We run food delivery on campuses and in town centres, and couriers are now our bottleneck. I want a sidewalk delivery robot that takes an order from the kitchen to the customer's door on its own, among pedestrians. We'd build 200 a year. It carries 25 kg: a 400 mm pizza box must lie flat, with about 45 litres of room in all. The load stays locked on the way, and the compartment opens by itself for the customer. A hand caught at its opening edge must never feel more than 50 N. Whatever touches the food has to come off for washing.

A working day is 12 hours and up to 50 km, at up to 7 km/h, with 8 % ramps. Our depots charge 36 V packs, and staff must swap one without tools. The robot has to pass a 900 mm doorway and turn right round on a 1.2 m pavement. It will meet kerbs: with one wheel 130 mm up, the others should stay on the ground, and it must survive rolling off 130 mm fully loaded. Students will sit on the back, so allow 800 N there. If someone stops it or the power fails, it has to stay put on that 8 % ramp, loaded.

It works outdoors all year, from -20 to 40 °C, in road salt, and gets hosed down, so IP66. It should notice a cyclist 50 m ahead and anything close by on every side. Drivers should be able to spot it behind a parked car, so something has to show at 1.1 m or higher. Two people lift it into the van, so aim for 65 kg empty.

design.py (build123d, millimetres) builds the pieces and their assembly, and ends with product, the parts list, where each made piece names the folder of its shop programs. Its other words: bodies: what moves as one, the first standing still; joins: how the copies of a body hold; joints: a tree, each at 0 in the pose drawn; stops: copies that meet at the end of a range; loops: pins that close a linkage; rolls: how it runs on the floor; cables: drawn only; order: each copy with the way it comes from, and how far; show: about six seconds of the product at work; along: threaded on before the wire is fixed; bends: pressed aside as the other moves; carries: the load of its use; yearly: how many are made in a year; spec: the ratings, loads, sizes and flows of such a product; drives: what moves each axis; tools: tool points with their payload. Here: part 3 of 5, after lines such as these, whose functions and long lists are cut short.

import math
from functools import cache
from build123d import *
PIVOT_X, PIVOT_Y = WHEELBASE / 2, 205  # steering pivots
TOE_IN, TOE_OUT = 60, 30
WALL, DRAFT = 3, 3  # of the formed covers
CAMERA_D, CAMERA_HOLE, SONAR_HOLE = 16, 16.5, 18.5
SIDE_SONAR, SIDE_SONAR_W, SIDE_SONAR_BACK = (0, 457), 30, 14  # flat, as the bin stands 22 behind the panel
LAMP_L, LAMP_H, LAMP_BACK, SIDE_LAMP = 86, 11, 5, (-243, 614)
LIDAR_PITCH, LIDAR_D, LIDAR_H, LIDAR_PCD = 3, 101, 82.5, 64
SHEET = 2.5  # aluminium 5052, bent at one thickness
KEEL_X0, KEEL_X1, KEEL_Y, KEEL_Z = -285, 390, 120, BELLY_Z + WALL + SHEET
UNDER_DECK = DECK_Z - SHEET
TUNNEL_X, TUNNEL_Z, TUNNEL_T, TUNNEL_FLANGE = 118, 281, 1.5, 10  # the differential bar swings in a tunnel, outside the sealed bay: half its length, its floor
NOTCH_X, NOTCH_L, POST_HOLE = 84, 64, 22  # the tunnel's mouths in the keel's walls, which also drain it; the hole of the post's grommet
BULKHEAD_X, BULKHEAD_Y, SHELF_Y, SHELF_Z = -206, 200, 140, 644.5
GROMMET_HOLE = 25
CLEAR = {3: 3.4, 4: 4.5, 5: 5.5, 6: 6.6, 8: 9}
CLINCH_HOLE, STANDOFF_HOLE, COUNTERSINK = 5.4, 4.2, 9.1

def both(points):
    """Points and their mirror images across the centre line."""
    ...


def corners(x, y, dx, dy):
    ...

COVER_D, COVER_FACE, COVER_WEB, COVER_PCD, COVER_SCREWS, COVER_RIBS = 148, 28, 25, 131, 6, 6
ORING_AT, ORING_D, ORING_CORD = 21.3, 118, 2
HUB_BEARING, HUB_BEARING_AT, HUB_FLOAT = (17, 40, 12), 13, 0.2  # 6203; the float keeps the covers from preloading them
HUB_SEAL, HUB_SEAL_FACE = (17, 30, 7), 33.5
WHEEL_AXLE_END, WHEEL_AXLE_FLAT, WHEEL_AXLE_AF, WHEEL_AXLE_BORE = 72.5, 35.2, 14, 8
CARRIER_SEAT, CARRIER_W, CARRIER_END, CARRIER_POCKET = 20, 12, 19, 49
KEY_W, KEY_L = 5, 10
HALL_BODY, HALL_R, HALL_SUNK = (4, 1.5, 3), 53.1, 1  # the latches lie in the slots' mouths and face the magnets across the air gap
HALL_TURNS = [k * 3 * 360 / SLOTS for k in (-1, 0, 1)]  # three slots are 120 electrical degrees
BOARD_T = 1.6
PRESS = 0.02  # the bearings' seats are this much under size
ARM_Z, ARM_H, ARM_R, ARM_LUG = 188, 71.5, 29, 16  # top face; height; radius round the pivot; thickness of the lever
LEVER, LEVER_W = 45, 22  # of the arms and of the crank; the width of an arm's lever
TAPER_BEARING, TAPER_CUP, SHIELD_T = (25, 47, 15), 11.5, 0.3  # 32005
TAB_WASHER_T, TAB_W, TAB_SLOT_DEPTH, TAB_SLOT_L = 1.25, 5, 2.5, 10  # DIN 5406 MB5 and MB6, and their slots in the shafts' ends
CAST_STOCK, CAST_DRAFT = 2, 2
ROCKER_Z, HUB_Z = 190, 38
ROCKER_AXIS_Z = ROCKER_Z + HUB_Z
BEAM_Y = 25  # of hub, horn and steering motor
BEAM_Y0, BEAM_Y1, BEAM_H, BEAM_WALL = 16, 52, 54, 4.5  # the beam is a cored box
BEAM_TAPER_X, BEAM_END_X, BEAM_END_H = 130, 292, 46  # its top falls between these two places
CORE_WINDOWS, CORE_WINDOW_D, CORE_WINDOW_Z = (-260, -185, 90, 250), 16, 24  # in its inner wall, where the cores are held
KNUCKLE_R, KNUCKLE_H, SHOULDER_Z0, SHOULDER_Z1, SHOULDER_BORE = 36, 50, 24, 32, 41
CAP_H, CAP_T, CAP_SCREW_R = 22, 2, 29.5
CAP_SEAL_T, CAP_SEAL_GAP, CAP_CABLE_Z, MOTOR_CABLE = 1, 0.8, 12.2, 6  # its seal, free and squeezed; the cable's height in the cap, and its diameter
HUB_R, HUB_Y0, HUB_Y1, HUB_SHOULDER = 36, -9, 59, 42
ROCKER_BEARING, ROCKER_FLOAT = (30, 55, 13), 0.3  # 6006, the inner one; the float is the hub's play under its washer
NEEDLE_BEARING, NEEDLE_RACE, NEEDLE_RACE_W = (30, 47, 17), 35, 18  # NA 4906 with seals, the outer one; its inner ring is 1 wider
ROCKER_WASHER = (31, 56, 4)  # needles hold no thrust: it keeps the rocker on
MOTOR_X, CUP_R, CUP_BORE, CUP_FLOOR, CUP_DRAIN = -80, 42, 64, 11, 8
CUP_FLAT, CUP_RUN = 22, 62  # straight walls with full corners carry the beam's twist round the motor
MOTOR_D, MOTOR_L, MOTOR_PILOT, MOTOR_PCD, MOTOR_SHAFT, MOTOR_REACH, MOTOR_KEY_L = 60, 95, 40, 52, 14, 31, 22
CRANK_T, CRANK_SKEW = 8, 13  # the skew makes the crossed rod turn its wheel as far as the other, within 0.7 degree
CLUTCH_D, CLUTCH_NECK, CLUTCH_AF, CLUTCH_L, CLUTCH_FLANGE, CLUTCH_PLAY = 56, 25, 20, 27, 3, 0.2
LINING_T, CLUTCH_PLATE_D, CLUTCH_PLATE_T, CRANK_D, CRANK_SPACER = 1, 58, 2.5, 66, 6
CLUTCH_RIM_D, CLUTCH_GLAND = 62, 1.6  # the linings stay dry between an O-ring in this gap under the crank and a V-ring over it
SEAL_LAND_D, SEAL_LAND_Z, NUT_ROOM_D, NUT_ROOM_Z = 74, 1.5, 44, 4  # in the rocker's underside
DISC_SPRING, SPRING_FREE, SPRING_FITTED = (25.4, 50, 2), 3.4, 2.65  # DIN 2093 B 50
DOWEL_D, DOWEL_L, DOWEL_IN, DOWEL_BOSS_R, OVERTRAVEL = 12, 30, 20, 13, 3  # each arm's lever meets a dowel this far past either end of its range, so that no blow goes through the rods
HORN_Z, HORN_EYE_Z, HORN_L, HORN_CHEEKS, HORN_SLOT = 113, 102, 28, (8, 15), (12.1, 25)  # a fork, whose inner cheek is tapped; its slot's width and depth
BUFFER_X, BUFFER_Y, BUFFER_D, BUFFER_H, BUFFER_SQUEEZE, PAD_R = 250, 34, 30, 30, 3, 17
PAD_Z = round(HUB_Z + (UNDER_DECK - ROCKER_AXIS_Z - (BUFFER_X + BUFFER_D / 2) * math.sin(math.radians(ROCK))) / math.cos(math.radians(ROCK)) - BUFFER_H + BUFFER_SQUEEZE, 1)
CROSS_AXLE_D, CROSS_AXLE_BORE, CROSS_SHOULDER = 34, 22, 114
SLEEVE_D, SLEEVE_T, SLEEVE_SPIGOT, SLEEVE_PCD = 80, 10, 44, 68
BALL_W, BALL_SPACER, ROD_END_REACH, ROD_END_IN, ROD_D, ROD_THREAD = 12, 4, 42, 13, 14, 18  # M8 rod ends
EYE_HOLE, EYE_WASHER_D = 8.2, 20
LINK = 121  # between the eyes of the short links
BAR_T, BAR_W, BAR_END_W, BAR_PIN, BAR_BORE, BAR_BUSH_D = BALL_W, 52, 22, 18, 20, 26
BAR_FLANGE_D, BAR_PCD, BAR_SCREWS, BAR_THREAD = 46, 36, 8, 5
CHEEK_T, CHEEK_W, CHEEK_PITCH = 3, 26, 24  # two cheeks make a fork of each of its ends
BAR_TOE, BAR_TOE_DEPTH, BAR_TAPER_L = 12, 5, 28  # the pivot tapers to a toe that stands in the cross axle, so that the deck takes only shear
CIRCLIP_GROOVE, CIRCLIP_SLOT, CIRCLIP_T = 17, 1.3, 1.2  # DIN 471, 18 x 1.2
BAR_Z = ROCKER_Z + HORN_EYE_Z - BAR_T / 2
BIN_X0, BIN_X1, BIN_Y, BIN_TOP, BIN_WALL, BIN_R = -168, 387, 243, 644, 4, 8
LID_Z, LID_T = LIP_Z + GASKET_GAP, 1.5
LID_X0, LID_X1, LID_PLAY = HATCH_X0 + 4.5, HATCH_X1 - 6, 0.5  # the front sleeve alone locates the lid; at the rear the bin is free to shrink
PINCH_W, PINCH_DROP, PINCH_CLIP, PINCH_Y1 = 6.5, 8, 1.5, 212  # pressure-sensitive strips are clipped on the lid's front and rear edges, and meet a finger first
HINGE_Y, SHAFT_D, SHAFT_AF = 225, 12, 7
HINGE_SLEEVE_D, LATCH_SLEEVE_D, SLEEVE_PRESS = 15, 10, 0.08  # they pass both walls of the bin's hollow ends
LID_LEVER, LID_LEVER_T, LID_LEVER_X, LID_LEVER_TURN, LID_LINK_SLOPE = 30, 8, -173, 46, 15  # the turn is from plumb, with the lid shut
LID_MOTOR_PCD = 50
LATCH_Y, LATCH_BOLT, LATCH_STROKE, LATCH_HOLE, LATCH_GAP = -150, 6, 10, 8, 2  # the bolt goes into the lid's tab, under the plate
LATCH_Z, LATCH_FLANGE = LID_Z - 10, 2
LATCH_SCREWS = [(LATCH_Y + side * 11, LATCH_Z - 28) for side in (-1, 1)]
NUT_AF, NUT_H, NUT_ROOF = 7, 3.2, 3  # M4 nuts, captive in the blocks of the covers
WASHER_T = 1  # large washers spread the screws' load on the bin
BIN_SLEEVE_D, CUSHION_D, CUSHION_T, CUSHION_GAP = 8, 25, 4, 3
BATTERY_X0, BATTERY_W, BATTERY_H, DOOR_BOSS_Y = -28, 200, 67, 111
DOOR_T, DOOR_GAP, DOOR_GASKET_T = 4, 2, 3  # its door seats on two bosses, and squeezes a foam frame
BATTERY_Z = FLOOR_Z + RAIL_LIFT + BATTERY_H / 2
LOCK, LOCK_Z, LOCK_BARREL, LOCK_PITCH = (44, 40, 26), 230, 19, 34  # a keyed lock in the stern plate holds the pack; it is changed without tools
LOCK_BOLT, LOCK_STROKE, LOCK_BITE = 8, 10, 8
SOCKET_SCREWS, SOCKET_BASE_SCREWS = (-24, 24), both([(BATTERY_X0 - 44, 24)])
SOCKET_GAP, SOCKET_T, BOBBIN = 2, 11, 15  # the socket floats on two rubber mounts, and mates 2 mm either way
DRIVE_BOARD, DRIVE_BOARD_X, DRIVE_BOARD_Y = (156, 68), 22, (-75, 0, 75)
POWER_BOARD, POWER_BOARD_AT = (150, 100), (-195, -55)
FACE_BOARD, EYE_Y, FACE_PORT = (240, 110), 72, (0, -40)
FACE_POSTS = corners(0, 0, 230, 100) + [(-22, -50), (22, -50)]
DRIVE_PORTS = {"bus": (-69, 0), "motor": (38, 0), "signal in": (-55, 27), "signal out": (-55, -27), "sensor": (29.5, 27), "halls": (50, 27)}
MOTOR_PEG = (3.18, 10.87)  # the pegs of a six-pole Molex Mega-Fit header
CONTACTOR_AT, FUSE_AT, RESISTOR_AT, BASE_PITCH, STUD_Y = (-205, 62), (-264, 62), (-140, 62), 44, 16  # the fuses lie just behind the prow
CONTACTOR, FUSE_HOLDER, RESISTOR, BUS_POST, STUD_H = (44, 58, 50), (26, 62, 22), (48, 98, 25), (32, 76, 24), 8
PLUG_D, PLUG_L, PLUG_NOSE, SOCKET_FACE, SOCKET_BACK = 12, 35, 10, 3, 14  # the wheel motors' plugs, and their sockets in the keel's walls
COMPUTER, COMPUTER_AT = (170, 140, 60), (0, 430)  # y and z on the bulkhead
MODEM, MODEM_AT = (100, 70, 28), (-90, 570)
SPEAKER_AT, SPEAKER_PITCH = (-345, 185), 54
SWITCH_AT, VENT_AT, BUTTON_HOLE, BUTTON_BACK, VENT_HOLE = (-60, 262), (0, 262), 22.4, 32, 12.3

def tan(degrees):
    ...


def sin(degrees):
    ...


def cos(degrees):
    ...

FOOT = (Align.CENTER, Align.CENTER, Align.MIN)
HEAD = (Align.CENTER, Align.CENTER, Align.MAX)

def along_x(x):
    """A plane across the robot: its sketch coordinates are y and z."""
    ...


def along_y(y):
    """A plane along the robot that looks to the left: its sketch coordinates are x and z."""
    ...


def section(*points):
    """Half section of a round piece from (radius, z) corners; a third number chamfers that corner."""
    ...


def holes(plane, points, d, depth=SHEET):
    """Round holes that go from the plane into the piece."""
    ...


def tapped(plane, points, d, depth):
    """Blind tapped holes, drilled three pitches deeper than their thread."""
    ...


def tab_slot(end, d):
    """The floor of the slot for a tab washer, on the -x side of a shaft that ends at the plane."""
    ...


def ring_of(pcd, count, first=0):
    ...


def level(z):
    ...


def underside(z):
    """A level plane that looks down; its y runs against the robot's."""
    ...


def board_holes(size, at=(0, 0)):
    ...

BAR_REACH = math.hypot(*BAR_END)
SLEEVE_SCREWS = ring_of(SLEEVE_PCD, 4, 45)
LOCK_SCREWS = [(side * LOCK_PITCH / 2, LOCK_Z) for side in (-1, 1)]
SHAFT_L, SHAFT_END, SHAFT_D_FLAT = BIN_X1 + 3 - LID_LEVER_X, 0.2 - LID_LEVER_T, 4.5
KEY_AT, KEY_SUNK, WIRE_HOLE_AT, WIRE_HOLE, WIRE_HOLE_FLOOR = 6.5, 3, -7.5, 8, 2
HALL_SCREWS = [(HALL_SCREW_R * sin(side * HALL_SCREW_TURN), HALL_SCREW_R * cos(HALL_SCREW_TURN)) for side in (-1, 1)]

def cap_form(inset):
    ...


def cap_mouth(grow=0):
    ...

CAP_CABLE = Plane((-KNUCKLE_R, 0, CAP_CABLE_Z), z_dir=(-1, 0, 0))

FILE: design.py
def make_cap_seal():
    """A flat ring under the cap, with a block that fills its mouth. The block is slit with a knife to take the cable."""
    with BuildPart() as seal:
        add(cap_mouth(0.4))
        add(cap_form(0), mode=Mode.INTERSECT)
        with BuildSketch():
            Circle(KNUCKLE_R - KNUCKLE_H * tan(CAST_DRAFT))
            Circle(TAPER_BEARING[1] / 2 + 0.5, mode=Mode.SUBTRACT)
        extrude(amount=-CAP_SEAL_T)
        holes(Plane.XY, [(0, side * CAP_SCREW_R) for side in (-1, 1)], CLEAR[4], CAP_SEAL_T)
        holes(CAP_CABLE, [(0, 0)], MOTOR_CABLE - 0.4, 12)
    return seal.part


# ================================================================ rocker and steering
HUB_PLANE = Plane((0, 0, HUB_Z), x_dir=(1, 0, 0), z_dir=(0, -1, 0))
KNUCKLES, PADS = [(-PIVOT_X, 0), (PIVOT_X, 0)], [(-BUFFER_X, BUFFER_Y), (BUFFER_X, BUFFER_Y)]
CAP_TURN = 10  # the cables leave the caps this far inward of the beam, and pass outside the buffers
CAP_SCREWS = [(x + side * CAP_SCREW_R * sin(CAP_TURN) * math.copysign(1, x), side * CAP_SCREW_R * cos(CAP_TURN)) for x, _ in KNUCKLES for side in (-1, 1)]
MOTOR_SCREWS = [(MOTOR_X + x, BEAM_Y + y) for x, y in ring_of(MOTOR_PCD, 4, 45)]
SPOT_FACE, EAR_W, EAR_H = 3.6, 16, 8
TIE_HOLES = [(x, BEAM_Y1 + 7) for x in (-220, -160, 160, 220)]  # in ears beside the beam, for the fixture and then for cable ties
READER_Z, READER_FACE = (SHOULDER_Z0 + SHOULDER_Z1) / 2, KNUCKLE_R - 2.5
DOWEL_LEAD = OVERTRAVEL + math.degrees(math.asin((LEVER_W + DOWEL_D) / 2 / LEVER))  # from the end of a lever's range to the dowel
DOWELS = [(end * (PIVOT_X + LEVER * sin(turn)), LEVER * cos(turn)) for end in (-1, 1) for turn in (TOE_OUT + DOWEL_LEAD, -TOE_IN - DOWEL_LEAD)]
HOLLOWS = (-BEAM_END_X, MOTOR_X - CUP_R - 4), (HUB_R + 4, BEAM_END_X)
BEAM_DRAINS = [(end * (BEAM_END_X - 9), (BEAM_Y0 + BEAM_Y1) / 2) for end in (-1, 1)]
CUP_DRAIN_AT = (MOTOR_X, CUP_FLOOR + CUP_DRAIN / 2 - 1)
BUFFER_THREAD = 19  # tapped right through, into the beam's drained hollow
HORN_FACE = along_y(BEAM_Y - BALL_W / 2 - HORN_CHEEKS[0])  # the seat of the screw's head


def upright(r, height):
    """A cast boss with its draft."""
    Cone(r, r - height * tan(CAST_DRAFT), height, align=FOOT)


def hub_casting(y0, y1):
    with BuildPart() as hub:
        with BuildSketch(along_y(y0)) as side:
            with BuildLine():
                lean = HUB_Z * tan(CAST_DRAFT)
                tangent = (HUB_R * cos(CAST_DRAFT), HUB_Z + HUB_R * sin(CAST_DRAFT))
                Polyline((-tangent[0], tangent[1]), (-HUB_R - lean, 0), (HUB_R + lean, 0), tangent)
                ThreePointArc(tangent, (0, HUB_Z + HUB_R), (-tangent[0], tangent[1]))
            make_face()
        extrude(amount=y1 - y0, dir=(0, 1, 0))
        for y, way in ((y0, -1), (y1, 1)):
            split(bisect_by=Plane((0, y, 0), z_dir=(0, way * cos(1.5), sin(1.5))), keep=Keep.BOTTOM)
    return hub.part


def beam_hollow(x0, x1):
    """The room that a core leaves in the beam, with its windows."""
    def roof(x):
        return BEAM_H - BEAM_WALL - (BEAM_H - BEAM_END_H) * max(abs(x) - BEAM_TAPER_X, 0) / (BEAM_END_X - BEAM_TAPER_X)

    with BuildPart() as hollow:
        with BuildSketch(along_x(x0)):
            with Locations(((BEAM_Y0 + BEAM_Y1) / 2, 0)):
                Trapezoid(BEAM_Y1 - BEAM_Y0 - 2 * BEAM_WALL, BEAM_H, 90 - CAST_DRAFT, align=(Align.CENTER, Align.MIN))
        extrude(amount=x1 - x0)
        with BuildSketch(along_y(0)):
            Polygon((x0, BEAM_WALL), (x1, BEAM_WALL), (x1, roof(x1)), (x0, roof(x0)), align=None)
        extrude(amount=-BEAM_Y1, mode=Mode.INTERSECT)
        fillet(hollow.edges(), BEAM_WALL)
        with Locations(*[along_y(BEAM_Y1) * Pos(x, CORE_WINDOW_Z) for x in CORE_WINDOWS if x0 < x < x1]):
            Cylinder(CORE_WINDOW_D / 2, 4 * BEAM_WALL)
    return hollow.part


@cache
def rocker_pattern():
    """The casting's outside."""
    with BuildPart() as casting:
        with BuildSketch() as plan:
            half = [(PIVOT_X - 15, BEAM_Y0), (PIVOT_X - 15, KNUCKLE_R - 8), (BEAM_END_X + 4, BEAM_Y1)]
            Polygon(*half, *[(-x, y) for x, y in reversed(half)], align=None)
            with Locations((0, BEAM_Y)):
                Rectangle(2 * HUB_R, HUB_Y1 - HUB_Y0 + 4)
            outer, inner = ([(-HUB_R, BEAM_Y + side * HUB_R), (MOTOR_X + CUP_FLAT, BEAM_Y + side * CUP_R), (MOTOR_X - CUP_FLAT, BEAM_Y + side * CUP_R), (MOTOR_X - CUP_RUN, y)]
                            for side, y in ((-1, BEAM_Y0), (1, BEAM_Y1)))
            Polygon(*inner, *reversed(outer), align=None)
            with Locations(*KNUCKLES):
                Circle(KNUCKLE_R - 0.5)
            fillet([v for v in plan.vertices() if min(abs(v.Y - BEAM_Y0), abs(v.Y - BEAM_Y1)) < 0.01], 8)
        extrude(amount=BEAM_H, taper=CAST_DRAFT)
        for end in (-1, 1):
            split(bisect_by=Plane((end * BEAM_TAPER_X, 0, BEAM_H), z_dir=(end * (BEAM_H - BEAM_END_H), 0, BEAM_END_X - BEAM_TAPER_X)), keep=Keep.BOTTOM)
        with BuildSketch():
            for x, y in TIE_HOLES:
                SlotCenterPoint((x, BEAM_Y1), (x, y), EAR_W)
        extrude(amount=EAR_H, taper=CAST_DRAFT)
        with Locations(*KNUCKLES):
            upright(KNUCKLE_R, KNUCKLE_H + CAST_STOCK)
        with Locations(*PADS):
            upright(PAD_R, PAD_Z + CAST_STOCK)
        with BuildSketch():  # lugs for the stops, on the knuckle and against the beam
            for x, y in DOWELS:
                for root in [(math.copysign(PIVOT_X, x), 0)] + [(x, BEAM_Y)] * (abs(x) < PIVOT_X):
                    SlotCenterPoint((Vector(root) + (x, y)) / 2, (x, y), 2 * DOWEL_BOSS_R)
        extrude(amount=DOWEL_IN + BEAM_WALL, taper=CAST_DRAFT)
        add(hub_casting(HUB_Y0 - CAST_STOCK - 2, HUB_Y1 + CAST_STOCK + 2))
        with BuildSketch(level(HUB_Z + HUB_R - 6)):
            with Locations((0, HORN_FACE.origin.Y - CAST_STOCK - 1)):
                RectangleRounded(HORN_L, sum(HORN_CHEEKS) + BALL_W + 2 * CAST_STOCK + 1, 5, align=(Align.CENTER, Align.MIN))
        extrude(amount=HORN_Z + CAST_STOCK + 6 - HUB_Z - HUB_R, taper=CAST_DRAFT)
        with Locations((MOTOR_X, BEAM_Y, CUP_FLOOR + CAST_STOCK)):
            Cone(CUP_BORE / 2, CUP_BORE / 2 + BEAM_H * tan(CAST_DRAFT), BEAM_H, align=FOOT, mode=Mode.SUBTRACT)
        with Locations(*KNUCKLES):
            Cone(16, 18, KNUCKLE_H + CAST_STOCK, align=FOOT, mode=Mode.SUBTRACT)
    return casting.part


def make_rocker():
    with BuildPart() as rocker:
        add(rocker_pattern())
        for ends in HOLLOWS:
            add(beam_hollow(*ends), mode=Mode.SUBTRACT)
        for points, z, d in ((KNUCKLES, KNUCKLE_H, 80), (PADS, PAD_Z, 36), ([(0, BEAM_Y)], HORN_Z, 56)):  # faced tops
            holes(level(z + 5), points, d, 5)
        holes(level(KNUCKLE_H), KNUCKLES, TAPER_BEARING[1] - PRESS, KNUCKLE_H - SHOULDER_Z1)
        holes(level(KNUCKLE_H), KNUCKLES, SHOULDER_BORE, KNUCKLE_H)
        holes(level(SHOULDER_Z0), KNUCKLES, TAPER_BEARING[1] - PRESS, SHOULDER_Z0)
        tapped(level(KNUCKLE_H), CAP_SCREWS, 4, 9)
        holes(level(PAD_Z), PADS, 8, BUFFER_THREAD)
        with Locations((0, BEAM_Y, HORN_Z)):
            Box(HORN_L, *HORN_SLOT, align=HEAD, mode=Mode.SUBTRACT)
        holes(HORN_FACE.offset(3), [(0, HORN_EYE_Z)], 16, 3)
        holes(HORN_FACE, [(0, HORN_EYE_Z)], EYE_HOLE, HORN_CHEEKS[0])
        holes(along_y(BEAM_Y), [(0, HORN_EYE_Z)], 8, BALL_W + HORN_CHEEKS[1])
        holes(level(BEAM_H), [(MOTOR_X, BEAM_Y)], CUP_BORE - 2, BEAM_H - CUP_FLOOR)
        holes(level(CUP_FLOOR), [(MOTOR_X, BEAM_Y)], MOTOR_PILOT + 0.05, CUP_FLOOR)
        holes(level(CUP_FLOOR), MOTOR_SCREWS, CLEAR[5], CUP_FLOOR)
        holes(level(SPOT_FACE), MOTOR_SCREWS, 11, SPOT_FACE)
        holes(level(EAR_H), TIE_HOLES, CLEAR[5], EAR_H)
        holes(level(SEAL_LAND_Z), [(MOTOR_X, BEAM_Y)], SEAL_LAND_D, SEAL_LAND_Z)
        holes(level(NUT_ROOM_Z), [(MOTOR_X, BEAM_Y)], NUT_ROOM_D, NUT_ROOM_Z)
        for y in (BEAM_Y - CUP_R, BEAM_Y + MOTOR_D / 2):  # the motor's cup drains to both sides
            holes(along_y(y), [CUP_DRAIN_AT], CUP_DRAIN, CUP_R - MOTOR_D / 2)
        holes(level(2 * BEAM_WALL), BEAM_DRAINS, CLEAR[5], 2 * BEAM_WALL)
        holes(level(DOWEL_IN), DOWELS, DOWEL_D - PRESS, DOWEL_IN)
        for y in (HUB_Y0 - 6, HUB_Y1):  # faced ends of the hub
            with Locations((0, y, 0)):
                Box(2 * HUB_R + 6, 6, 90, align=(Align.CENTER, Align.MIN, Align.MIN), mode=Mode.SUBTRACT)
        holes(HUB_PLANE.offset(-HUB_Y0), [(0, 0)], HUB_SHOULDER, HUB_Y1 - HUB_Y0)
        holes(HUB_PLANE.offset(-HUB_Y0), [(0, 0)], NEEDLE_BEARING[1] - PRESS, (NEEDLE_BEARING[2] + NEEDLE_RACE_W) / 2 - ROCKER_FLOAT)
        holes(HUB_PLANE.offset(ROCKER_BEARING[2] - HUB_Y1), [(0, 0)], ROCKER_BEARING[1] - PRESS, ROCKER_BEARING[2])
        holes(along_y(0), [(-PIVOT_X, READER_Z)], 6, KNUCKLE_R + 1)  # for the angle sensor and its nut
        holes(along_y(READER_FACE), [(-PIVOT_X, READER_Z)], 13, 3)
    return rocker.part


CROSS_HALF, CROSS_THREAD = PIVOT_Y - HUB_Y0 + ROCKER_FLOAT + ROCKER_WASHER[2] + 9, PIVOT_Y - HUB_Y0 - 0.5
CROSS_ENDS = [Plane((0, 0, way * CROSS_HALF), x_dir=(0, -1, 0), z_dir=(0, 0, way)) for way in (-1, 1)]


def make_cross_axle():
    """Both rockers swing on it; its ends are threaded M30 x 1.5 for KM6 nuts, and slotted on top for their tab washers."""
    r, bore, thread = ROCKER_BEARING[0] / 2, CROSS_AXLE_BORE / 2, CROSS_THREAD
    half = [(CROSS_AXLE_D / 2, CROSS_SHOULDER), (r, CROSS_SHOULDER), (r, thread - 3), (r - 1.1, thread - 3), (r - 1.1, thread), (r, thread), (r, CROSS_HALF, 1), (bore, CROSS_HALF)]
    with BuildPart() as axle:
        revolve(section(*half, *[(p[0], -p[1], *p[2:]) for p in reversed(half)]), Axis.Z)
        holes(turned_round(along_y(CROSS_AXLE_D / 2)), [(0, 0)], BAR_TOE, BAR_TOE_DEPTH)
        for end in CROSS_ENDS:
            extrude(tab_slot(end, 2 * r), TAB_W, mode=Mode.SUBTRACT)
    return axle.part


SLEEVE_SET_SCREW = Plane((0, SLEEVE_D / 2, SLEEVE_T / 2), z_dir=(0, 1, 0))


def make_axle_sleeve():
    """z runs outward from the keel's wall."""
    bore, end, inside = ROCKER_BEARING[0] / 2 + 0.03, PIVOT_Y - HUB_Y1 - KEEL_Y, CROSS_SHOULDER - KEEL_Y
    with BuildPart() as sleeve:
        revolve(section((bore, inside, 0.8), (SLEEVE_SPIGOT / 2, inside, 0.8), (SLEEVE_SPIGOT / 2, 0), (SLEEVE_D / 2, 0), (SLEEVE_D / 2, SLEEVE_T, 0.5), (22, SLEEVE_T), (18, end - 3), (18, end), (bore, end)), Axis.Z)
        holes(level(SLEEVE_T), SLEEVE_SCREWS, 5, SLEEVE_T)
        holes(SLEEVE_SET_SCREW, [(0, 0)], 6, SLEEVE_D / 2)
        holes(SLEEVE_SET_SCREW, [(0, 0)], CLEAR[6], 10)
    return sleeve.part


SPACER_L = HUB_Y1 - HUB_Y0 + ROCKER_FLOAT - ROCKER_BEARING[2] - NEEDLE_RACE_W


def make_bearing_spacer():
    bore = ROCKER_BEARING[0] / 2 + 0.15
    with BuildPart() as spacer:
        revolve(section((bore, 0, 0.5), (18, 0), (18, SPACER_L), (bore, SPACER_L, 0.5)), Axis.Z)
    return spacer.part


CRANK_PINS = ((0, LEVER), (LEVER * sin(CRANK_SKEW), -LEVER * cos(CRANK_SKEW)))


def make_crank():
    with BuildPart() as crank:
        with BuildSketch() as plan:
            Circle(CRANK_D / 2)
            for pin in CRANK_PINS:
                SlotCenterPoint((pin[0] / 2, pin[1] / 2), pin, EYE_WASHER_D)
            fillet([v for v in plan.vertices() if abs(math.hypot(v.X, v.Y) - CRANK_D / 2) < 0.01 and abs(v.Y) > 5], 10)
        extrude(amount=CRANK_T)
        holes(level(CRANK_T), [(0, 0)], CLUTCH_NECK + CLUTCH_PLAY, CRANK_T)
        holes(level(CRANK_T), CRANK_PINS, 8, CRANK_T)
    return crank.part


CLUTCH_FLATS = CLUTCH_FLANGE + CRANK_T + 1.5 * LINING_T

def make_clutch_hub():
    """Keyed on the steering motor's shaft. Its flats drive the clutch plate, and its end is threaded M25 x 1.5 for a KM5 nut with its tab washer."""
    bore, neck, rim = MOTOR_SHAFT / 2, CLUTCH_NECK / 2, CLUTCH_FLANGE + LINING_T - CLUTCH_GLAND
    with BuildPart() as hub:
        revolve(section((bore, 0), (CLUTCH_RIM_D / 2, 0), (CLUTCH_RIM_D / 2, rim), (CLUTCH_D / 2, rim), (CLUTCH_D / 2, CLUTCH_FLANGE), (neck, CLUTCH_FLANGE),
                        (neck, CLUTCH_L, 1), (bore, CLUTCH_L, 0.5)), Axis.Z)
        extrude(tab_slot(level(CLUTCH_L), CLUTCH_NECK), TAB_W, mode=Mode.SUBTRACT)
        with Locations((bore, 0, 0)):
            Box(2 * (KEY_W - KEY_SUNK + 0.3), KEY_W, CLUTCH_L, align=FOOT, mode=Mode.SUBTRACT)
        with Locations(*[(0, side * (CLUTCH_AF / 2 + 2), CLUTCH_FLATS) for side in (-1, 1)]):
            Box(CLUTCH_NECK, 4, CLUTCH_L, align=FOOT, mode=Mode.SUBTRACT)
    return hub.part


def make_clutch_plate():
    with BuildPart() as plate:
        Cylinder(CLUTCH_PLATE_D / 2, CLUTCH_PLATE_T, align=FOOT)
        with BuildSketch():
            Circle((CLUTCH_NECK + CLUTCH_PLAY) / 2)
            Rectangle(CLUTCH_D, CLUTCH_AF + CLUTCH_PLAY, mode=Mode.INTERSECT)
        extrude(amount=CLUTCH_PLATE_T, mode=Mode.SUBTRACT)
    return plate.part


ROD_Z = ARM_Z - ARM_LUG - BALL_SPACER - BALL_W / 2
NEAR_ROD = (Vector(MOTOR_X, BEAM_Y - PIVOT_Y, ROD_Z) + CRANK_PINS[0], Vector(-PIVOT_X, LEVER - PIVOT_Y, ROD_Z))
FAR_ROD = (Vector(MOTOR_X, BEAM_Y - PIVOT_Y, ROD_Z) + CRANK_PINS[1], Vector(PIVOT_X, LEVER - PIVOT_Y, ROD_Z))
ROD_SET_BACK = ROD_END_REACH - ROD_END_IN  # from an eye to the end of its rod


def rod(eyes):
    """A bar tapped M8 at both ends, for eyes that far apart."""
    half = round(eyes - 2 * ROD_SET_BACK, 1) / 2
    with BuildPart() as bar:
        revolve(section((0, -half), (ROD_D / 2, -half, 0.4), (ROD_D / 2, half, 0.4), (0, half)), Axis.Z)
        for face in (level(half), underside(-half)):
            tapped(face, [(0, 0)], 8, ROD_THREAD)
    return bar.part


def make_short_rod():
    return rod((NEAR_ROD[0] - NEAR_ROD[1]).length)


def make_long_rod():
    return rod((FAR_ROD[0] - FAR_ROD[1]).length)


def make_link():
    return rod(LINK)


CHEEK_HOLES = [(BAR_REACH - k * CHEEK_PITCH, 0) for k in range(3)]  # the first takes the link's eye
BAR_HOLES = [(end * x, y) for end in (-1, 1) for x, y in CHEEK_HOLES[1:]]


def make_differential_bar():
    end = BAR_REACH - CHEEK_PITCH + 10
    with BuildPart() as bar:
        with BuildSketch() as plan:
            Polygon((0, BAR_W / 2), (-end, BAR_END_W / 2), (-end, -BAR_END_W / 2), (0, -BAR_W / 2), (end, -BAR_END_W / 2), (end, BAR_END_W / 2), align=None)
            fillet(plan.vertices(), 7)
        extrude(amount=BAR_T)
        holes(level(BAR_T), [(0, 0)], BAR_BORE, BAR_T)
        holes(level(BAR_T), BAR_HOLES, EYE_HOLE, BAR_T)
    return bar.part


def make_bar_cheek():
    """The origin is the bar's pivot."""
    with BuildPart() as cheek:
        with BuildSketch():
            SlotCenterPoint(CHEEK_HOLES[1], CHEEK_HOLES[0], CHEEK_W)
        extrude(amount=CHEEK_T)
        holes(level(CHEEK_T), CHEEK_HOLES, EYE_HOLE, CHEEK_T)
    return cheek.part


BAR_PIVOT_H = UNDER_DECK - ROCKER_AXIS_Z - CROSS_AXLE_D / 2 + BAR_TOE_DEPTH - 0.5
BAR_SHOULDER = UNDER_DECK - BAR_Z - BAR_T - 1.1
CIRCLIP_AT = BAR_SHOULDER + BAR_T + 2.2


def make_bar_pivot():
    """It stands between deck and cross axle; z runs down."""
    r, toe, neck, groove = BAR_PIN / 2 - 0.03, BAR_TOE / 2 - 0.04, BAR_PIVOT_H - BAR_TOE_DEPTH - 0.5, CIRCLIP_GROOVE / 2
    with BuildPart() as pivot:
        revolve(section((0, 0), (BAR_FLANGE_D / 2, 0), (BAR_FLANGE_D / 2, 6, 0.5), (BAR_BUSH_D / 2, 6), (BAR_BUSH_D / 2, BAR_SHOULDER), (r, BAR_SHOULDER), (r, CIRCLIP_AT), (groove, CIRCLIP_AT),
                        (groove, CIRCLIP_AT + CIRCLIP_SLOT), (r, CIRCLIP_AT + CIRCLIP_SLOT), (r, neck - BAR_TAPER_L), (toe, neck), (toe, BAR_PIVOT_H, 0.8), (0, BAR_PIVOT_H)), Axis.Z)
        holes(level(6), ring_of(BAR_PCD, BAR_SCREWS), BAR_THREAD, 6)
    return pivot.part


# ================================================================ circuit boards
def board(size, posts=None):
    with BuildPart() as bare:
        with BuildSketch():
            RectangleRounded(*size, 3)
        extrude(amount=BOARD_T)
        holes(level(BOARD_T), posts or board_holes(size), 3.2, BOARD_T)
    return bare.part


def make_drive_board():
    with BuildPart() as bare:
        add(board(DRIVE_BOARD))
        holes(level(BOARD_T), both([(DRIVE_PORTS["motor"][0] + MOTOR_PEG[0], MOTOR_PEG[1])]), 3, BOARD_T)
    return bare.part


def make_power_board():
    return board(POWER_BOARD)


def make_face_board():
    return board(FACE_BOARD, FACE_POSTS)


# ================================================================ standard parts and units as sold
def round_part(*points):
    with BuildPart() as part:
        revolve(section(*points), Axis.Z)
    return part.part


def tube(bore, d, z0, z1):
    return round_part((bore / 2, z0), (d / 2, z0), (d / 2, z1), (bore / 2, z1))


def make_screw(head, d, length):
    """ISO 7380 button, ISO 4762 cap, ISO 10642 countersunk or ISO 4026 set screw."""
    r, tip = d / 2, [(0, -length), (d / 2, -length, d * 0.12)]
    if head == "button":
        rim, top = {3: 2.85, 4: 3.8, 5: 4.75, 8: 7}[d], 0.55 * d
        outline = [(r, 0), (rim, 0), (rim, 0.15 * top), (0.86 * rim, 0.45 * top), (0.45 * rim, top), (0, top)]
    elif head == "cap":
        top = d
        outline = [(r, 0), (0.8 * d + 0.2, 0), (0.8 * d + 0.2, top, 0.1 * d), (0, top)]
    else:
        top = 0
        outline = [(r, -0.62 * d), (1.12 * d, 0), (0, 0)] if head == "countersunk" else [(r, 0), (0, 0)]
    with BuildPart() as screw:
        revolve(section(*tip, *outline), Axis.Z)
        with BuildSketch(level(top)):
            RegularPolygon(0.31 * d if head != "cap" else 0.41 * d, 6, major_radius=False)
        extrude(amount=-0.36 * d, mode=Mode.SUBTRACT)
    return screw.part


def make_nut(d, flats, height):
    with BuildPart() as nut:
        with BuildSketch():
            RegularPolygon(flats / 2, 6, major_radius=False)
            Circle(d / 2, mode=Mode.SUBTRACT)
        extrude(amount=height)
    return nut.part


def make_lock_nut(d, flats, height, overall):
    with BuildPart() as nut:
        add(make_nut(d, flats, height))
        revolve(section((d / 2, height), (0.7 * d, height), (0.7 * d, overall, 0.1 * d), (d / 2, overall)), Axis.Z)
    return nut.part


def make_slotted_nut(d, outside):
    with BuildPart() as nut:
        revolve(section((d / 2, 0), (outside / 2 - 3.5, 0), (outside / 2, 2), (outside / 2, 7), (d / 2, 7)), Axis.Z)
        with PolarLocations(outside / 2, 4):
            Box(4, 5, 7, align=FOOT, mode=Mode.SUBTRACT)
    return nut.part


def make_tab_washer(d, face, outside):
    """As fitted: its inner tab lies in the shaft's slot, and one of its thirteen outer tabs is bent up into the nut."""
    t, r, w, rise = TAB_WASHER_T, face / 2, TAB_W - 0.1, (outside - face) / 2 * tan(25)
    with BuildPart() as washer:
        revolve(section((d / 2 + 0.05, 0), (r, 0), (outside / 2, rise), (outside / 2, rise + t), (r, t), (d / 2 + 0.05, t)), Axis.Z)
        with BuildSketch():
            Circle(r - 0.1)
            with PolarLocations(r, 12, 360 / 13, 360 * 12 / 13):
                Rectangle(outside - face, w)
        extrude(amount=rise + t, mode=Mode.INTERSECT)
        with BuildSketch(Plane.XZ):
            Polygon((r - 1, 0), (r + 1.6 + t, 0), (r + 1.6 + t, 5), (r + 1.6, 5), (r + 1.6, t), (r - 1, t), align=None)
            with Locations((-d / 2, t / 2)):
                Rectangle(2 * (TAB_SLOT_DEPTH - 0.3), t)
        extrude(amount=w / 2, both=True)
    return washer.part


def make_v_ring():
    """Stretched over the clutch plate; its back lies on z = 0, and its lip is drawn into the rocker."""
    r, lip = CLUTCH_PLATE_D / 2, 9.9
    return round_part((r, 0), (r + 3, 0), (r + 5, 5.5), (r + 1.2, 5.8), (r + 5, lip - 0.6), (r + 4.7, lip), (r, 6.4))


def make_clinch_nut():
    return round_part((2, -0.9), (CLINCH_HOLE / 2, -0.9), (CLINCH_HOLE / 2, 0), (3.95, 0), (3.95, 2), (2, 2))


def make_ball_bearing_ring(size, inner):
    bore, outside, width = size
    land = bore + 0.32 * (outside - bore)
    return tube(bore, land, 0, width) if inner else tube(land + 0.5, outside, 0, width)


def make_taper_cup():
    return round_part((18.73, 0), (TAPER_BEARING[1] / 2, 0, 0.5), (TAPER_BEARING[1] / 2, TAPER_CUP), (22.02, TAPER_CUP))


def make_taper_cone():
    """Inner ring, rollers and cage."""
    bore, top = TAPER_BEARING[0] / 2, TAPER_BEARING[2]
    return round_part((bore, 0), (15, 0), (15, 1.5), (19.12, 1.5), (21.98, TAPER_CUP), (21, top - 1.5), (18.5, top - 1.5), (18.5, top), (bore, top))


def make_bearing_shield():
    """Clamped on the cone's back face; its rim runs on the cup."""
    bore, drop = TAPER_BEARING[0] / 2 + 0.05, TAPER_CUP - TAPER_BEARING[2] + 0.05
    return round_part((bore, 0), (21.6, 0), (22.7, drop), (23, drop), (21.8, SHIELD_T), (bore, SHIELD_T))


def make_shaft_seal(size):
    r, outside, w = size[0] / 2, size[1] / 2, size[2]
    return round_part((r + 1.5, 0), (outside, 0, 0.5), (outside, w, 0.5), (outside - 1.7, w), (outside - 1.7, 2), (r + 2.3, 2), (r + 2.3, w - 0.4), (r + 1.6, w - 0.4), (r, 5), (r + 1.4, 2))


def make_o_ring(seat):
    """Stretched onto a seat of that diameter."""
    with BuildPart() as ring:
        Torus(seat / 2 + ORING_CORD / 2, ORING_CORD / 2)
    return ring.part


def make_key():
    with BuildPart() as key:
        with BuildSketch():
            SlotOverall(KEY_L, KEY_W, rotation=90)
        extrude(amount=KEY_W)
    return key.part


def make_bar_bush():
    bore = BAR_PIN / 2 + 0.02
    return round_part((bore, 1), (BAR_BUSH_D / 2, 1), (BAR_BUSH_D / 2, 0), (BAR_BORE / 2, 0), (BAR_BORE / 2, 1 - BAR_T / 2), (bore, 1 - BAR_T / 2))


def make_circlip():
    """It thins toward its lugs."""
    r = CIRCLIP_GROOVE / 2
    with BuildPart() as ring:
        with BuildSketch():
            with Locations((0, 0.4)):
                Circle(r + 2)
            with Locations((0, -r)):
                RectangleRounded(10, 6.4, 1)
            Circle(r, mode=Mode.SUBTRACT)
            Rectangle(3.3, 2 * r, align=(Align.CENTER, Align.MAX), mode=Mode.SUBTRACT)
            with Locations((-3.3, -r - 1.4), (3.3, -r - 1.4)):
                Circle(1, mode=Mode.SUBTRACT)
        extrude(amount=CIRCLIP_T)
    return ring.part


def make_disc_spring():
    """As fitted."""
    bore, outside, t = DISC_SPRING
    return round_part((outside / 2, 0), (outside / 2, t), (bore / 2, SPRING_FITTED), (bore / 2, SPRING_FITTED - t))


def make_rod_end():
    with BuildPart() as body:
        Cylinder(12, 9, rotation=(90, 0, 0))
        fillet(body.edges().filter_by(GeomType.CIRCLE), 1.3)
        with Locations((0, 0, -9)):
            Cylinder(4, ROD_END_REACH - 9, align=HEAD)
        Sphere(7.97, mode=Mode.SUBTRACT)
    return body.part


def make_rod_end_ball():
    with BuildPart() as ball:
        Sphere(7.94)
        Box(16, BALL_W, 16, mode=Mode.INTERSECT)
        Cylinder(4, BALL_W, rotation=(90, 0, 0), mode=Mode.SUBTRACT)
    return ball.part


def make_steering_motor():
    """Planetary gear, flat brushless motor, brake. The flange lies on z = 0."""
    r = MOTOR_D / 2
    with BuildPart() as case:
        revolve(section((8.6, 10), (8.6, -3), (MOTOR_PILOT / 2, -3, 0.5), (MOTOR_PILOT / 2, 0), (r, 0, 0.5), (r, 46), (r - 1.5, 47), (r, 48), (r, 76, 1), (r - 5, 76), (r - 5, MOTOR_L, 2), (0, MOTOR_L), (0, 10)), Axis.Z)
        holes(underside(0), ring_of(MOTOR_PCD, 4, 45), 5, 10)
        with Locations((0, r - 2, 62)):  # plug
            Box(18, 8, 14, align=(Align.CENTER, Align.MIN, Align.CENTER))
    return case.part


def make_steering_shaft():
    shoulder = CLUTCH_L - MOTOR_REACH
    with BuildPart() as shaft:
        revolve(section((0, 9.9), (8.55, 9.9), (8.55, shoulder), (MOTOR_SHAFT / 2 - 0.01, shoulder), (MOTOR_SHAFT / 2 - 0.01, 0.3 - MOTOR_REACH, 0.5), (0, 0.3 - MOTOR_REACH)), Axis.Z)
        with Locations((MOTOR_SHAFT / 2, 0, shoulder - 0.5)):  # its key
            Box(2 * (KEY_W - KEY_SUNK), KEY_W - 0.02, MOTOR_KEY_L, align=HEAD)
        holes(underside(0.3 - MOTOR_REACH), [(0, 0)], 5, 12)
    return shaft.part


def make_lid_motor():
    """Worm gear motor; its face lies on z = 0, its shaft points to +z."""
    with BuildPart() as case:
        revolve(section((6.55, 0), (33, 0), (33, -40, 5), (0, -40), (0, -20), (6.55, -20)), Axis.Z)
        with Locations(Pos(0, -26, -22) * Rot(0, -90, 0)):
            Cylinder(13, 50, align=FOOT)
            with Locations((0, 0, 42)):
                Cylinder(21, 72, align=FOOT)
        holes(Plane.XY, ring_of(LID_MOTOR_PCD, 3), 5, 10)
    return case.part


LID_MOTOR_REACH = LID_LEVER_X - BULKHEAD_X + SHEET


def make_lid_motor_shaft():
    """It has a collar for the lever and a flat like the lid's shaft."""
    seat = LID_MOTOR_REACH - LID_LEVER_T
    with BuildPart() as shaft:
        revolve(section((0, -19.9), (6.5, -19.9), (6.5, seat), (SHAFT_D / 2 - 0.03, seat), (SHAFT_D / 2 - 0.03, LID_MOTOR_REACH - 0.2, 0.5), (0, LID_MOTOR_REACH - 0.2)), Axis.Z)
        with Locations((SHAFT_D_FLAT, 0, seat)):
            Box(5, 20, 10, align=(Align.MIN, Align.CENTER, Align.MIN), mode=Mode.SUBTRACT)
        holes(level(LID_MOTOR_REACH), [(0, 0)], 5, 12)
    return shaft.part


def make_latch():
    """Motor lock, whose lead screw can't be pushed back; its face lies on z = 0, x is the robot's z."""
    with BuildPart() as case:
        with Locations((-13, 0, 0)):
            Box(44, 32, 34, align=HEAD)
        fillet(case.edges().filter_by(Axis.Z), 3)
        holes(Plane.XY, [(0, 0)], LATCH_BOLT + 0.1, 30)
        holes(Plane.XY, [(0, 0)], LATCH_SLEEVE_D + 4, LATCH_FLANGE + 0.2)
        holes(Plane.XY, [(z - LATCH_Z, LATCH_Y - y) for y, z in LATCH_SCREWS], 4, 10)
    return case.part


def make_latch_bolt():
    tip = LID_X0 - LATCH_GAP + LATCH_STROKE - BIN_X0 - 1.5
    return round_part((0, LATCH_STROKE - 30), (LATCH_BOLT / 2, LATCH_STROKE - 30), (LATCH_BOLT / 2, tip - 3.5), (1, tip), (0, tip))


def make_pinch_strip(edge, way, y0):
    """Its lips grip the lid's edge at that x, and its hollow bulb hangs under the plate; way points to the lid's middle."""
    with BuildPart() as strip:
        with BuildSketch(along_y(y0)):
            with Locations((edge + way * (PINCH_W / 2 - PINCH_CLIP), LID_Z - PINCH_DROP)):
                RectangleRounded(PINCH_W, PINCH_DROP + LID_T + PINCH_CLIP, 1.2, align=(Align.CENTER, Align.MIN))
                with Locations((0, PINCH_W / 2)):
                    Circle(PINCH_W / 2 - 1, mode=Mode.SUBTRACT)
            with Locations((edge + way * PINCH_W / 2, LID_Z + LID_T / 2)):
                Rectangle(PINCH_W, LID_T - 0.2, mode=Mode.SUBTRACT)
        extrude(amount=y0 - PINCH_Y1)
    return strip.part


def make_buffer():
    return round_part((0, -12), (4, -12, 0.8), (4, 0), (BUFFER_D / 2, 0), (BUFFER_D / 2, BUFFER_H), (0, BUFFER_H))


def make_grommet():
    hole, bore = GROMMET_HOLE / 2, 9.5
    return round_part((bore, 2, 0.5), (hole + 3, 2, 0.8), (hole + 3, 0), (hole, 0), (hole, -SHEET), (hole + 1.2, -SHEET), (hole + 1.2, -SHEET - 0.8), (hole - 0.5, -SHEET - 3), (bore, -SHEET - 3, 0.5))


def make_post_grommet():
    """It grips the differential's post, which stands still."""
    hole, bore = POST_HOLE / 2, BAR_PIN / 2 - 0.4
    return round_part((bore, 2, 0.5), (hole + 3, 2, 0.8), (hole + 3, 0), (hole, 0), (hole, -TUNNEL_T), (hole + 1.2, -TUNNEL_T), (hole + 1.2, -TUNNEL_T - 0.8), (hole - 0.5, -TUNNEL_T - 3), (bore, -TUNNEL_T - 3, 0.5))


def make_battery():
    """The origin is the middle of its door's inner face; the pack reaches toward -z."""
    length = KEEL_X1 + SHEET + DOOR_GAP - BATTERY_X0
    with BuildPart() as pack:
        with BuildSketch():
            RectangleRounded(BATTERY_W, BATTERY_H, 4)
        extrude(amount=-length)
        chamfer(pack.faces().sort_by(Axis.Z)[0].edges(), 2)
        with BuildSketch():
            RectangleRounded(BATTERY_W + 38, BATTERY_H + 14, 6)
        extrude(amount=DOOR_T)
        with Locations((-DOOR_BOSS_Y, 0), (DOOR_BOSS_Y, 0)):
            Cylinder(4, DOOR_GAP, align=HEAD)
        with BuildSketch(along_y(0)):  # handle
            with Locations((0, 12)):
                RectangleRounded(120, 36, 8)
                RectangleRounded(104, 22, 4, mode=Mode.SUBTRACT)
        extrude(amount=6, both=True)
        holes(turned_round(along_y(BATTERY_H / 2)), [(0, -DOOR_GAP - SHEET - LOCK[2] / 2)], LOCK_BOLT + 0.2, LOCK_BITE + 1)  # for the lock's bolt
        with Locations((0, 0, -length)):
            Box(36.4, 16.4, 12 + SOCKET_GAP, align=FOOT, mode=Mode.SUBTRACT)
    return pack.part


def make_battery_lock():
    """Its gasket lies on z = 0, and its barrel looks out along +z."""
    with BuildPart() as lock:
        with BuildSketch():
            RectangleRounded(*LOCK[:2], 4)
        extrude(amount=-LOCK[2])
        Cylinder(LOCK_BARREL / 2, SHEET + 4, align=FOOT)
        chamfer(lock.edges().sort_by(Axis.Z)[-1], 1)
        with Locations((0, 0, SHEET + 4)):
            Box(2, 8, 3, align=HEAD, mode=Mode.SUBTRACT)
        holes(Plane.XY, [(y, 0) for y, _ in LOCK_SCREWS], 4, 8)
        holes(along_y(-LOCK[1] / 2), [(0, -LOCK[2] / 2)], LOCK_BOLT + 0.1, LOCK[1] / 2 + LOCK_STROKE)
    return lock.part


def make_battery_bolt():
    """It hangs from the lock's middle. Its tapered nose draws the pack home against the gasket."""
    tip = BATTERY_Z + BATTERY_H / 2 - LOCK_BITE - LOCK_Z
    return round_part((0, tip), (LOCK_BOLT / 2 - 1.2, tip), (LOCK_BOLT / 2, tip + 3.5), (LOCK_BOLT / 2, 0), (0, 0))


def make_battery_socket():
    with BuildPart() as socket:
        Box(64, 24, SOCKET_T, align=FOOT)
        Box(36, 16, SOCKET_T + SOCKET_GAP + 12, align=FOOT)
        chamfer(socket.faces().sort_by(Axis.Z)[-1].edges(), 2.5)
        Cylinder(11, BOBBIN + 8, align=HEAD)
        holes(level(SOCKET_T), [(y, 0) for y in SOCKET_SCREWS], 4, SOCKET_T)
    return socket.part


def make_motor_socket():
    """Panel socket with an M16 x 1 barrel; its flange lies on z = 0."""
    return round_part((0, -SOCKET_BACK), (8, -SOCKET_BACK, 0.5), (8, 0), (10.5, 0), (10.5, SOCKET_FACE, 0.8), (PLUG_NOSE / 2, SOCKET_FACE, 0.5), (PLUG_NOSE / 2, -9), (0, -9))


def make_motor_plug():
    """Moulded on the wheel motor's cable; its shoulder lies on z = 0."""
    return round_part((0, -11), (PLUG_NOSE / 2 + 0.02, -11, 0.8), (PLUG_NOSE / 2 + 0.02, 0), (PLUG_D / 2, 0), (PLUG_D / 2, PLUG_L - 13), (4, PLUG_L), (0, PLUG_L))


def box_unit(size, screws, fins=0):
    """A cased unit that stands on z = 0, with M4 threads in its base."""
    with BuildPart() as unit:
        with BuildSketch():
            RectangleRounded(size[0], size[1], 4)
        extrude(amount=size[2])
        if fins:
            with Locations((0, 0, size[2])):
                with GridLocations(size[0] / (fins + 1), 0, fins, 1):
                    Box(size[0] / (fins + 1) - 3, size[1], 16, align=HEAD, mode=Mode.SUBTRACT)
        holes(underside(0), screws, 4, 8)
    return unit.part


BASE_SCREWS = [(0, -BASE_PITCH / 2), (0, BASE_PITCH / 2)]
UNIT_SCREWS = {"Computer": corners(0, 0, COMPUTER[0] - 16, COMPUTER[1] - 16), "Modem": [(side * (MODEM[0] / 2 - 8), 0) for side in (-1, 1)]}


def switchgear(size):
    """Contactor, fuse holder, brake resistor or bus post, with its two terminal studs."""
    with BuildPart() as unit:
        add(box_unit(size, BASE_SCREWS))
        with Locations((0, -STUD_Y, size[2]), (0, STUD_Y, size[2])):
            Cylinder(4, STUD_H, align=FOOT)
    return unit.part


def make_lidar():
    r = LIDAR_D / 2
    with BuildPart() as lidar:
        revolve(section((0, 0), (r, 0), (r, LIDAR_H - 10), (r - 1, LIDAR_H - 9.5), (r, LIDAR_H - 9), (r, LIDAR_H, 1.5), (0, LIDAR_H)), Axis.Z)
        holes(underside(0), ring_of(LIDAR_PCD, 3), 5, 9)
        Cylinder(8, 12, align=HEAD)  # plug
    return lidar.part


def make_camera():
    """Flush camera with an M16 x 1 barrel; its bezel lies on z = 0."""
    return round_part((0, 1.2), (4.5, 0.4), (5, 1.5), (9.5, 1.5, 0.8), (9.5, 0), (8, 0), (8, -22), (4, -22), (4, -27), (0, -27))


def make_flush_unit():
    """Sonar or round lamp for an 18.5 mm hole; its bezel lies on z = 0."""
    return round_part((0, 1), (7.5, 1), (7.5, 1.5), (11, 1.5, 1), (11, 0), (9.1, 0), (9.1, -20), (4, -20), (4, -26), (0, -26))


def make_marker_lamp():
    """Its flange lies behind the panel, on z = 0."""
    with BuildPart() as lamp:
        with BuildSketch():
            SlotOverall(LAMP_L, LAMP_H)
        extrude(amount=WALL + 0.5)
        with BuildSketch():
            RectangleRounded(LAMP_L + 14, LAMP_H + 6, 4)
        extrude(amount=-LAMP_BACK)
    return lamp.part


def make_side_sonar():
    """Its case lies behind the panel, on z = 0, and its cable leaves at the side."""
    with BuildPart() as sonar:
        Cylinder(SONAR_HOLE / 2 - 0.2, WALL + 0.5, align=FOOT)
        with BuildSketch():
            RectangleRounded(SIDE_SONAR_W, SIDE_SONAR_W, 4)
        extrude(amount=-SIDE_SONAR_BACK)
    return sonar.part


def make_speaker():
    """It faces -z."""
    with BuildPart() as speaker:
        with BuildSketch():
            RectangleRounded(66, 66, 6)
            Circle(28, mode=Mode.SUBTRACT)
        extrude(amount=2)
        revolve(section((28, 0), (30, 0), (30, 4), (17, 18), (22, 18), (22, 33, 1), (0, 33), (0, 10), (8, 14)), Axis.Z)
        holes(level(2), corners(0, 0, SPEAKER_PITCH, SPEAKER_PITCH), CLEAR[4], 2)
    return speaker.part


def make_service_switch():
    """22 mm key switch with its contact block; the panel's face is z = 0."""
    with BuildPart() as switch:
        revolve(section((0, -13), (11, -13), (11, 0), (14.5, 0), (14.5, 11, 1), (8, 11), (8, 16, 1), (0, 16)), Axis.Z)
        with Locations((0, 0, -13)):
            Box(15, 15, 30, align=HEAD)
    return switch.part


def make_stop_button():
    """Low 22 mm button with a 40 mm head and a potted back; the panel's face is z = 0."""
    return round_part((0, -BUTTON_BACK), (10, -BUTTON_BACK, 1), (10, -13), (11, -13), (11, 0), (14.5, 0), (14.5, 4, 1), (9, 4), (9, 9), (20, 9, 1), (20, 19, 4), (0, 19))


# ================================================================ the build: where each copy stands, on which body, and in what order it goes in
AT, BODIES, JOINS, JOINTS, LOOPS, STOPS, BENDS, DRIVES, WHEELS = {}, {"frame": []}, [], [], [], [], [], [], []
UP, DOWN, FORE, AFT, LEFT, RIGHT = (Vector(*v) for v in ((0, 0, 1), (0, 0, -1), (-1, 0, 0), (1, 0, 0), (0, -1, 0), (0, 1, 0)))
HERE, FLIP = Location(), Rot(180, 0, 0)


def xyz(vector):
    return [round(v, 4) + 0 for v in vector]


def spot(place, *point):
    return xyz((place * Pos(*point)).position)


def aim(place, way=UP):
    return Vector(spot(place, way)) - place.position


def put(piece, place=HERE, body="frame"):
    """Notes one more copy of a piece and gives its name."""
    AT.setdefault(piece, []).append(Location(place) if isinstance(place, Plane) else place)
    copy = f"{piece}-{len(AT[piece])}"
    BODIES.setdefault(body, []).append(copy)
    return copy


def join(copy, other, how):
    JOINS.append([copy, other, how])
    return copy


def step(copies, way=None, travel=40, then=()):
    """then: further moves on the way out."""
    copies = [copies] if isinstance(copies, str) else copies
    if then:
        return {"put": copies, "path": [xyz(move) for move in (way * travel, *then)]}
    return {"put": copies, "from": xyz(way), "travel": travel} if way else {"put": copies}


def unit(name, steps, way=None, travel=40):
    """Steps that build a group aside, and bring it in."""
    return [{"group": name, "steps": steps}, step("@" + name, way, travel)]


def screws(size, plane, points, body="frame", then=()):
    """Screws whose heads lie on the plane."""
    # Each goes in with medium thread-locker
    place = Location(plane) if isinstance(plane, Plane) else plane
    return step([put(size, place * Pos(*p), body) for p in points], aim(place), int(size.split("x")[-1]) + 2, then)


def bin_screws(size, plane, points, then=()):
    """Screws that bear on the bin or another plastic wall, each on a large washer."""
    place = Location(plane)
    return [step([put("Bin washer", place * Pos(*p)) for p in points], aim(place), 5, then), screws(size, plane.offset(WASHER_T), points, then=then)]


def floating_screws(size, sleeve_, length, plane, points, then):
    """Screws through the bin's wall at the plane, each with a sleeve of that length, a cushion and a wide washer."""
    place = Location(plane)
    stack = ((sleeve_, CUSHION_GAP - length), ("Bin cushion", CUSHION_GAP - CUSHION_T), ("Wide washer", CUSHION_GAP))
    return [*(step([put(piece, place * Pos(*p, z)) for p in points], aim(place), length + 2, then) for piece, z in stack), screws(size, plane.offset(CUSHION_GAP + WASHER_T), points, then=then)]


def captive_nuts(block, plane, points, travel):
    """Nuts that are bonded into a block, behind its face at the plane."""
    seat = Location(plane.offset(-NUT_ROOF)) * FLIP
    return step([join(put("Nut M4", seat * Pos(*p)), block, "glue") for p in under(points)], aim(seat), travel)


def pressed(piece, host, plane, points, travel=5, way=UP, body="frame"):
    """Clinch nuts or standoffs that are pressed into the host at the plane."""
    return step([join(put(piece, Location(plane) * Pos(*p), body), host, "press") for p in points], aim(Location(plane), way), travel)


def nuts(host, plane, points, body="frame"):
    """Clinch nuts behind the face at the plane, for screws that come from its side."""
    return pressed("Clinch nut", host, Plane(Location(plane.offset(-SHEET)) * FLIP), under(points), body=body)


def grommets(place, points):
    return step([put("Grommet", place * Pos(*p)) for p in points], aim(place), 8)


def turned_round(plane):
    """The same plane looking the other way; its x runs against the plane's."""
    return Plane(Location(plane) * Rot(0, 180, 0))


def across(points):
    return [(-x, y) for x, y in points]


def under(points):
    return [(x, -y) for x, y in points]


def hinge(name, on, at, axis, **more):
    JOINTS.append({"name": name, "type": "hinge", "on": on, "moves": name, "at": xyz(at), "axis": xyz(axis), **more})


def build_wheel(name, hub, arm):
    """Hub motor and tyre. Axle and stator stand still with the arm."""
    out, fixed = aim(hub), []
    axle, carrier = put("Wheel axle", hub, arm), put("Stator carrier", hub, arm)
    stator, ring = put("Stator", hub, arm), put("Magnet ring", hub, name)
    board = hub * Pos(0, 0, -CARRIER_END) * Rot(0, 180, 0)
    halls = put("Hall board", board, arm)
    latches = [join(put("Hall latch", hub * Rot(0, 0, turn) * Pos(0, HALL_R, -CARRIER_END), arm), halls, "solder") for turn in HALL_TURNS]
    liner = hub * Pos(0, WHEEL_AXLE_BORE / 2 + 0.5, WIRE_HOLE_AT) * Rot(-90, 0, 0)  # the bore is then potted with silicone round the cable
    fixed += [step(axle), step(join(put("Wire grommet", liner, arm), axle, "glue"), aim(liner), 10), step(put("Key", hub * Location(along_y(KEY_SUNK - CARRIER_SEAT / 2)) * Pos(0, KEY_AT), arm), aim(hub, LEFT), 8),
              step(join(carrier, axle, "press"), out, 50), step(join(stator, carrier, "glue"), out, 50),
              step([join(latch, stator, "glue") for latch in latches], -out, 15), step(halls, -out, 60), screws("Screw M3x6", board * Pos(0, 0, BOARD_T), HALL_SCREWS, arm)]
    covers = []
    for piece, side in (("Outer cover", hub), ("Inner cover", hub * FLIP)):
        cover, seat = put(piece, side, name), side * Pos(0, 0, HUB_BEARING_AT)
        steps = [step(cover), step([join(put("Hub bearing outer ring", seat, name), cover, "press"), put("Hub bearing inner ring", seat, arm)], -aim(side), 20),
                 {"put": [put("O-ring", side * Pos(0, 0, ORING_AT), name)], "in_place": "opened"}]
        if piece == "Inner cover":
            steps.append(step(join(put("Hub seal", side * Pos(0, 0, HUB_SEAL_FACE) * FLIP, name), cover, "press"), aim(side), 12))
        covers.append([*unit(f"{name} {piece.lower()}", steps, aim(side), 70), screws("Countersunk screw M4x12", side * Pos(0, 0, COVER_FACE), ring_of(COVER_PCD, COVER_SCREWS), name)])
    rim, tyre, outer = put("Rim", hub, name), put("Tyre", hub, name), f"Outer cover-{len(AT['Outer cover'])}"
    WHEELS.append([name, tyre])
    hinge(name, arm, hub.position, RIGHT)
    DRIVES.append({"joint": name, "by": [stator, ring], "rated": 10, "peak": 25, "speed": 1050, "brake": False})
    return axle, [step(rim), step(join(ring, rim, "glue"), -out, 50), step(join(tyre, rim, "glue"), out, 70), *covers[0], *unit(name + " stator", fixed, -out, 70), *covers[1],
                  step(join(put("Wheel disc", hub, name), outer, "snap"), out, 15)]


def rod_with_ends(name, piece, eyes, bolts, holders):
    """A rod between two eyes, whose balls lie along the bolts and belong to the holders."""
    run = (eyes[1] - eyes[0]).normalized()
    steps = [step(put(piece, Plane((eyes[0] + eyes[1]) / 2, z_dir=run), name))]
    for eye, away, bolt, holder in zip(eyes, (-run, run), bolts, holders):
        end = Location(Plane(eye, x_dir=bolt.cross(away), z_dir=away))
        steps += [step(put("Jam nut", end * Pos(0, 0, -ROD_SET_BACK), name), away, 6), step([put("Rod end", end, name), put("Rod end ball", end, holder)], away, 25)]
    return steps


def build_rod(name, piece, eyes, bolt, holders, fittings=(("Ball spacer", BALL_SPACER, "Screw M8x25"),) * 2):
    """A rod whose balls are screwed onto the holders; fittings gives each eye's spacer, its length, and the screw."""
    spacers, bolts = [], []
    for eye, holder, (spacer, length, screw) in zip(eyes, holders, fittings):
        head = Location(Plane(eye, z_dir=bolt))
        spacers.append(step(put(spacer, head * Pos(0, 0, -BALL_W / 2 - length), holder), bolt, 5))
        bolts.append(screws(screw, head * Pos(0, 0, BALL_W / 2), [(0, 0)], holder))
    return spacers, rod_with_ends(name, piece, eyes, (bolt, bolt), holders), bolts
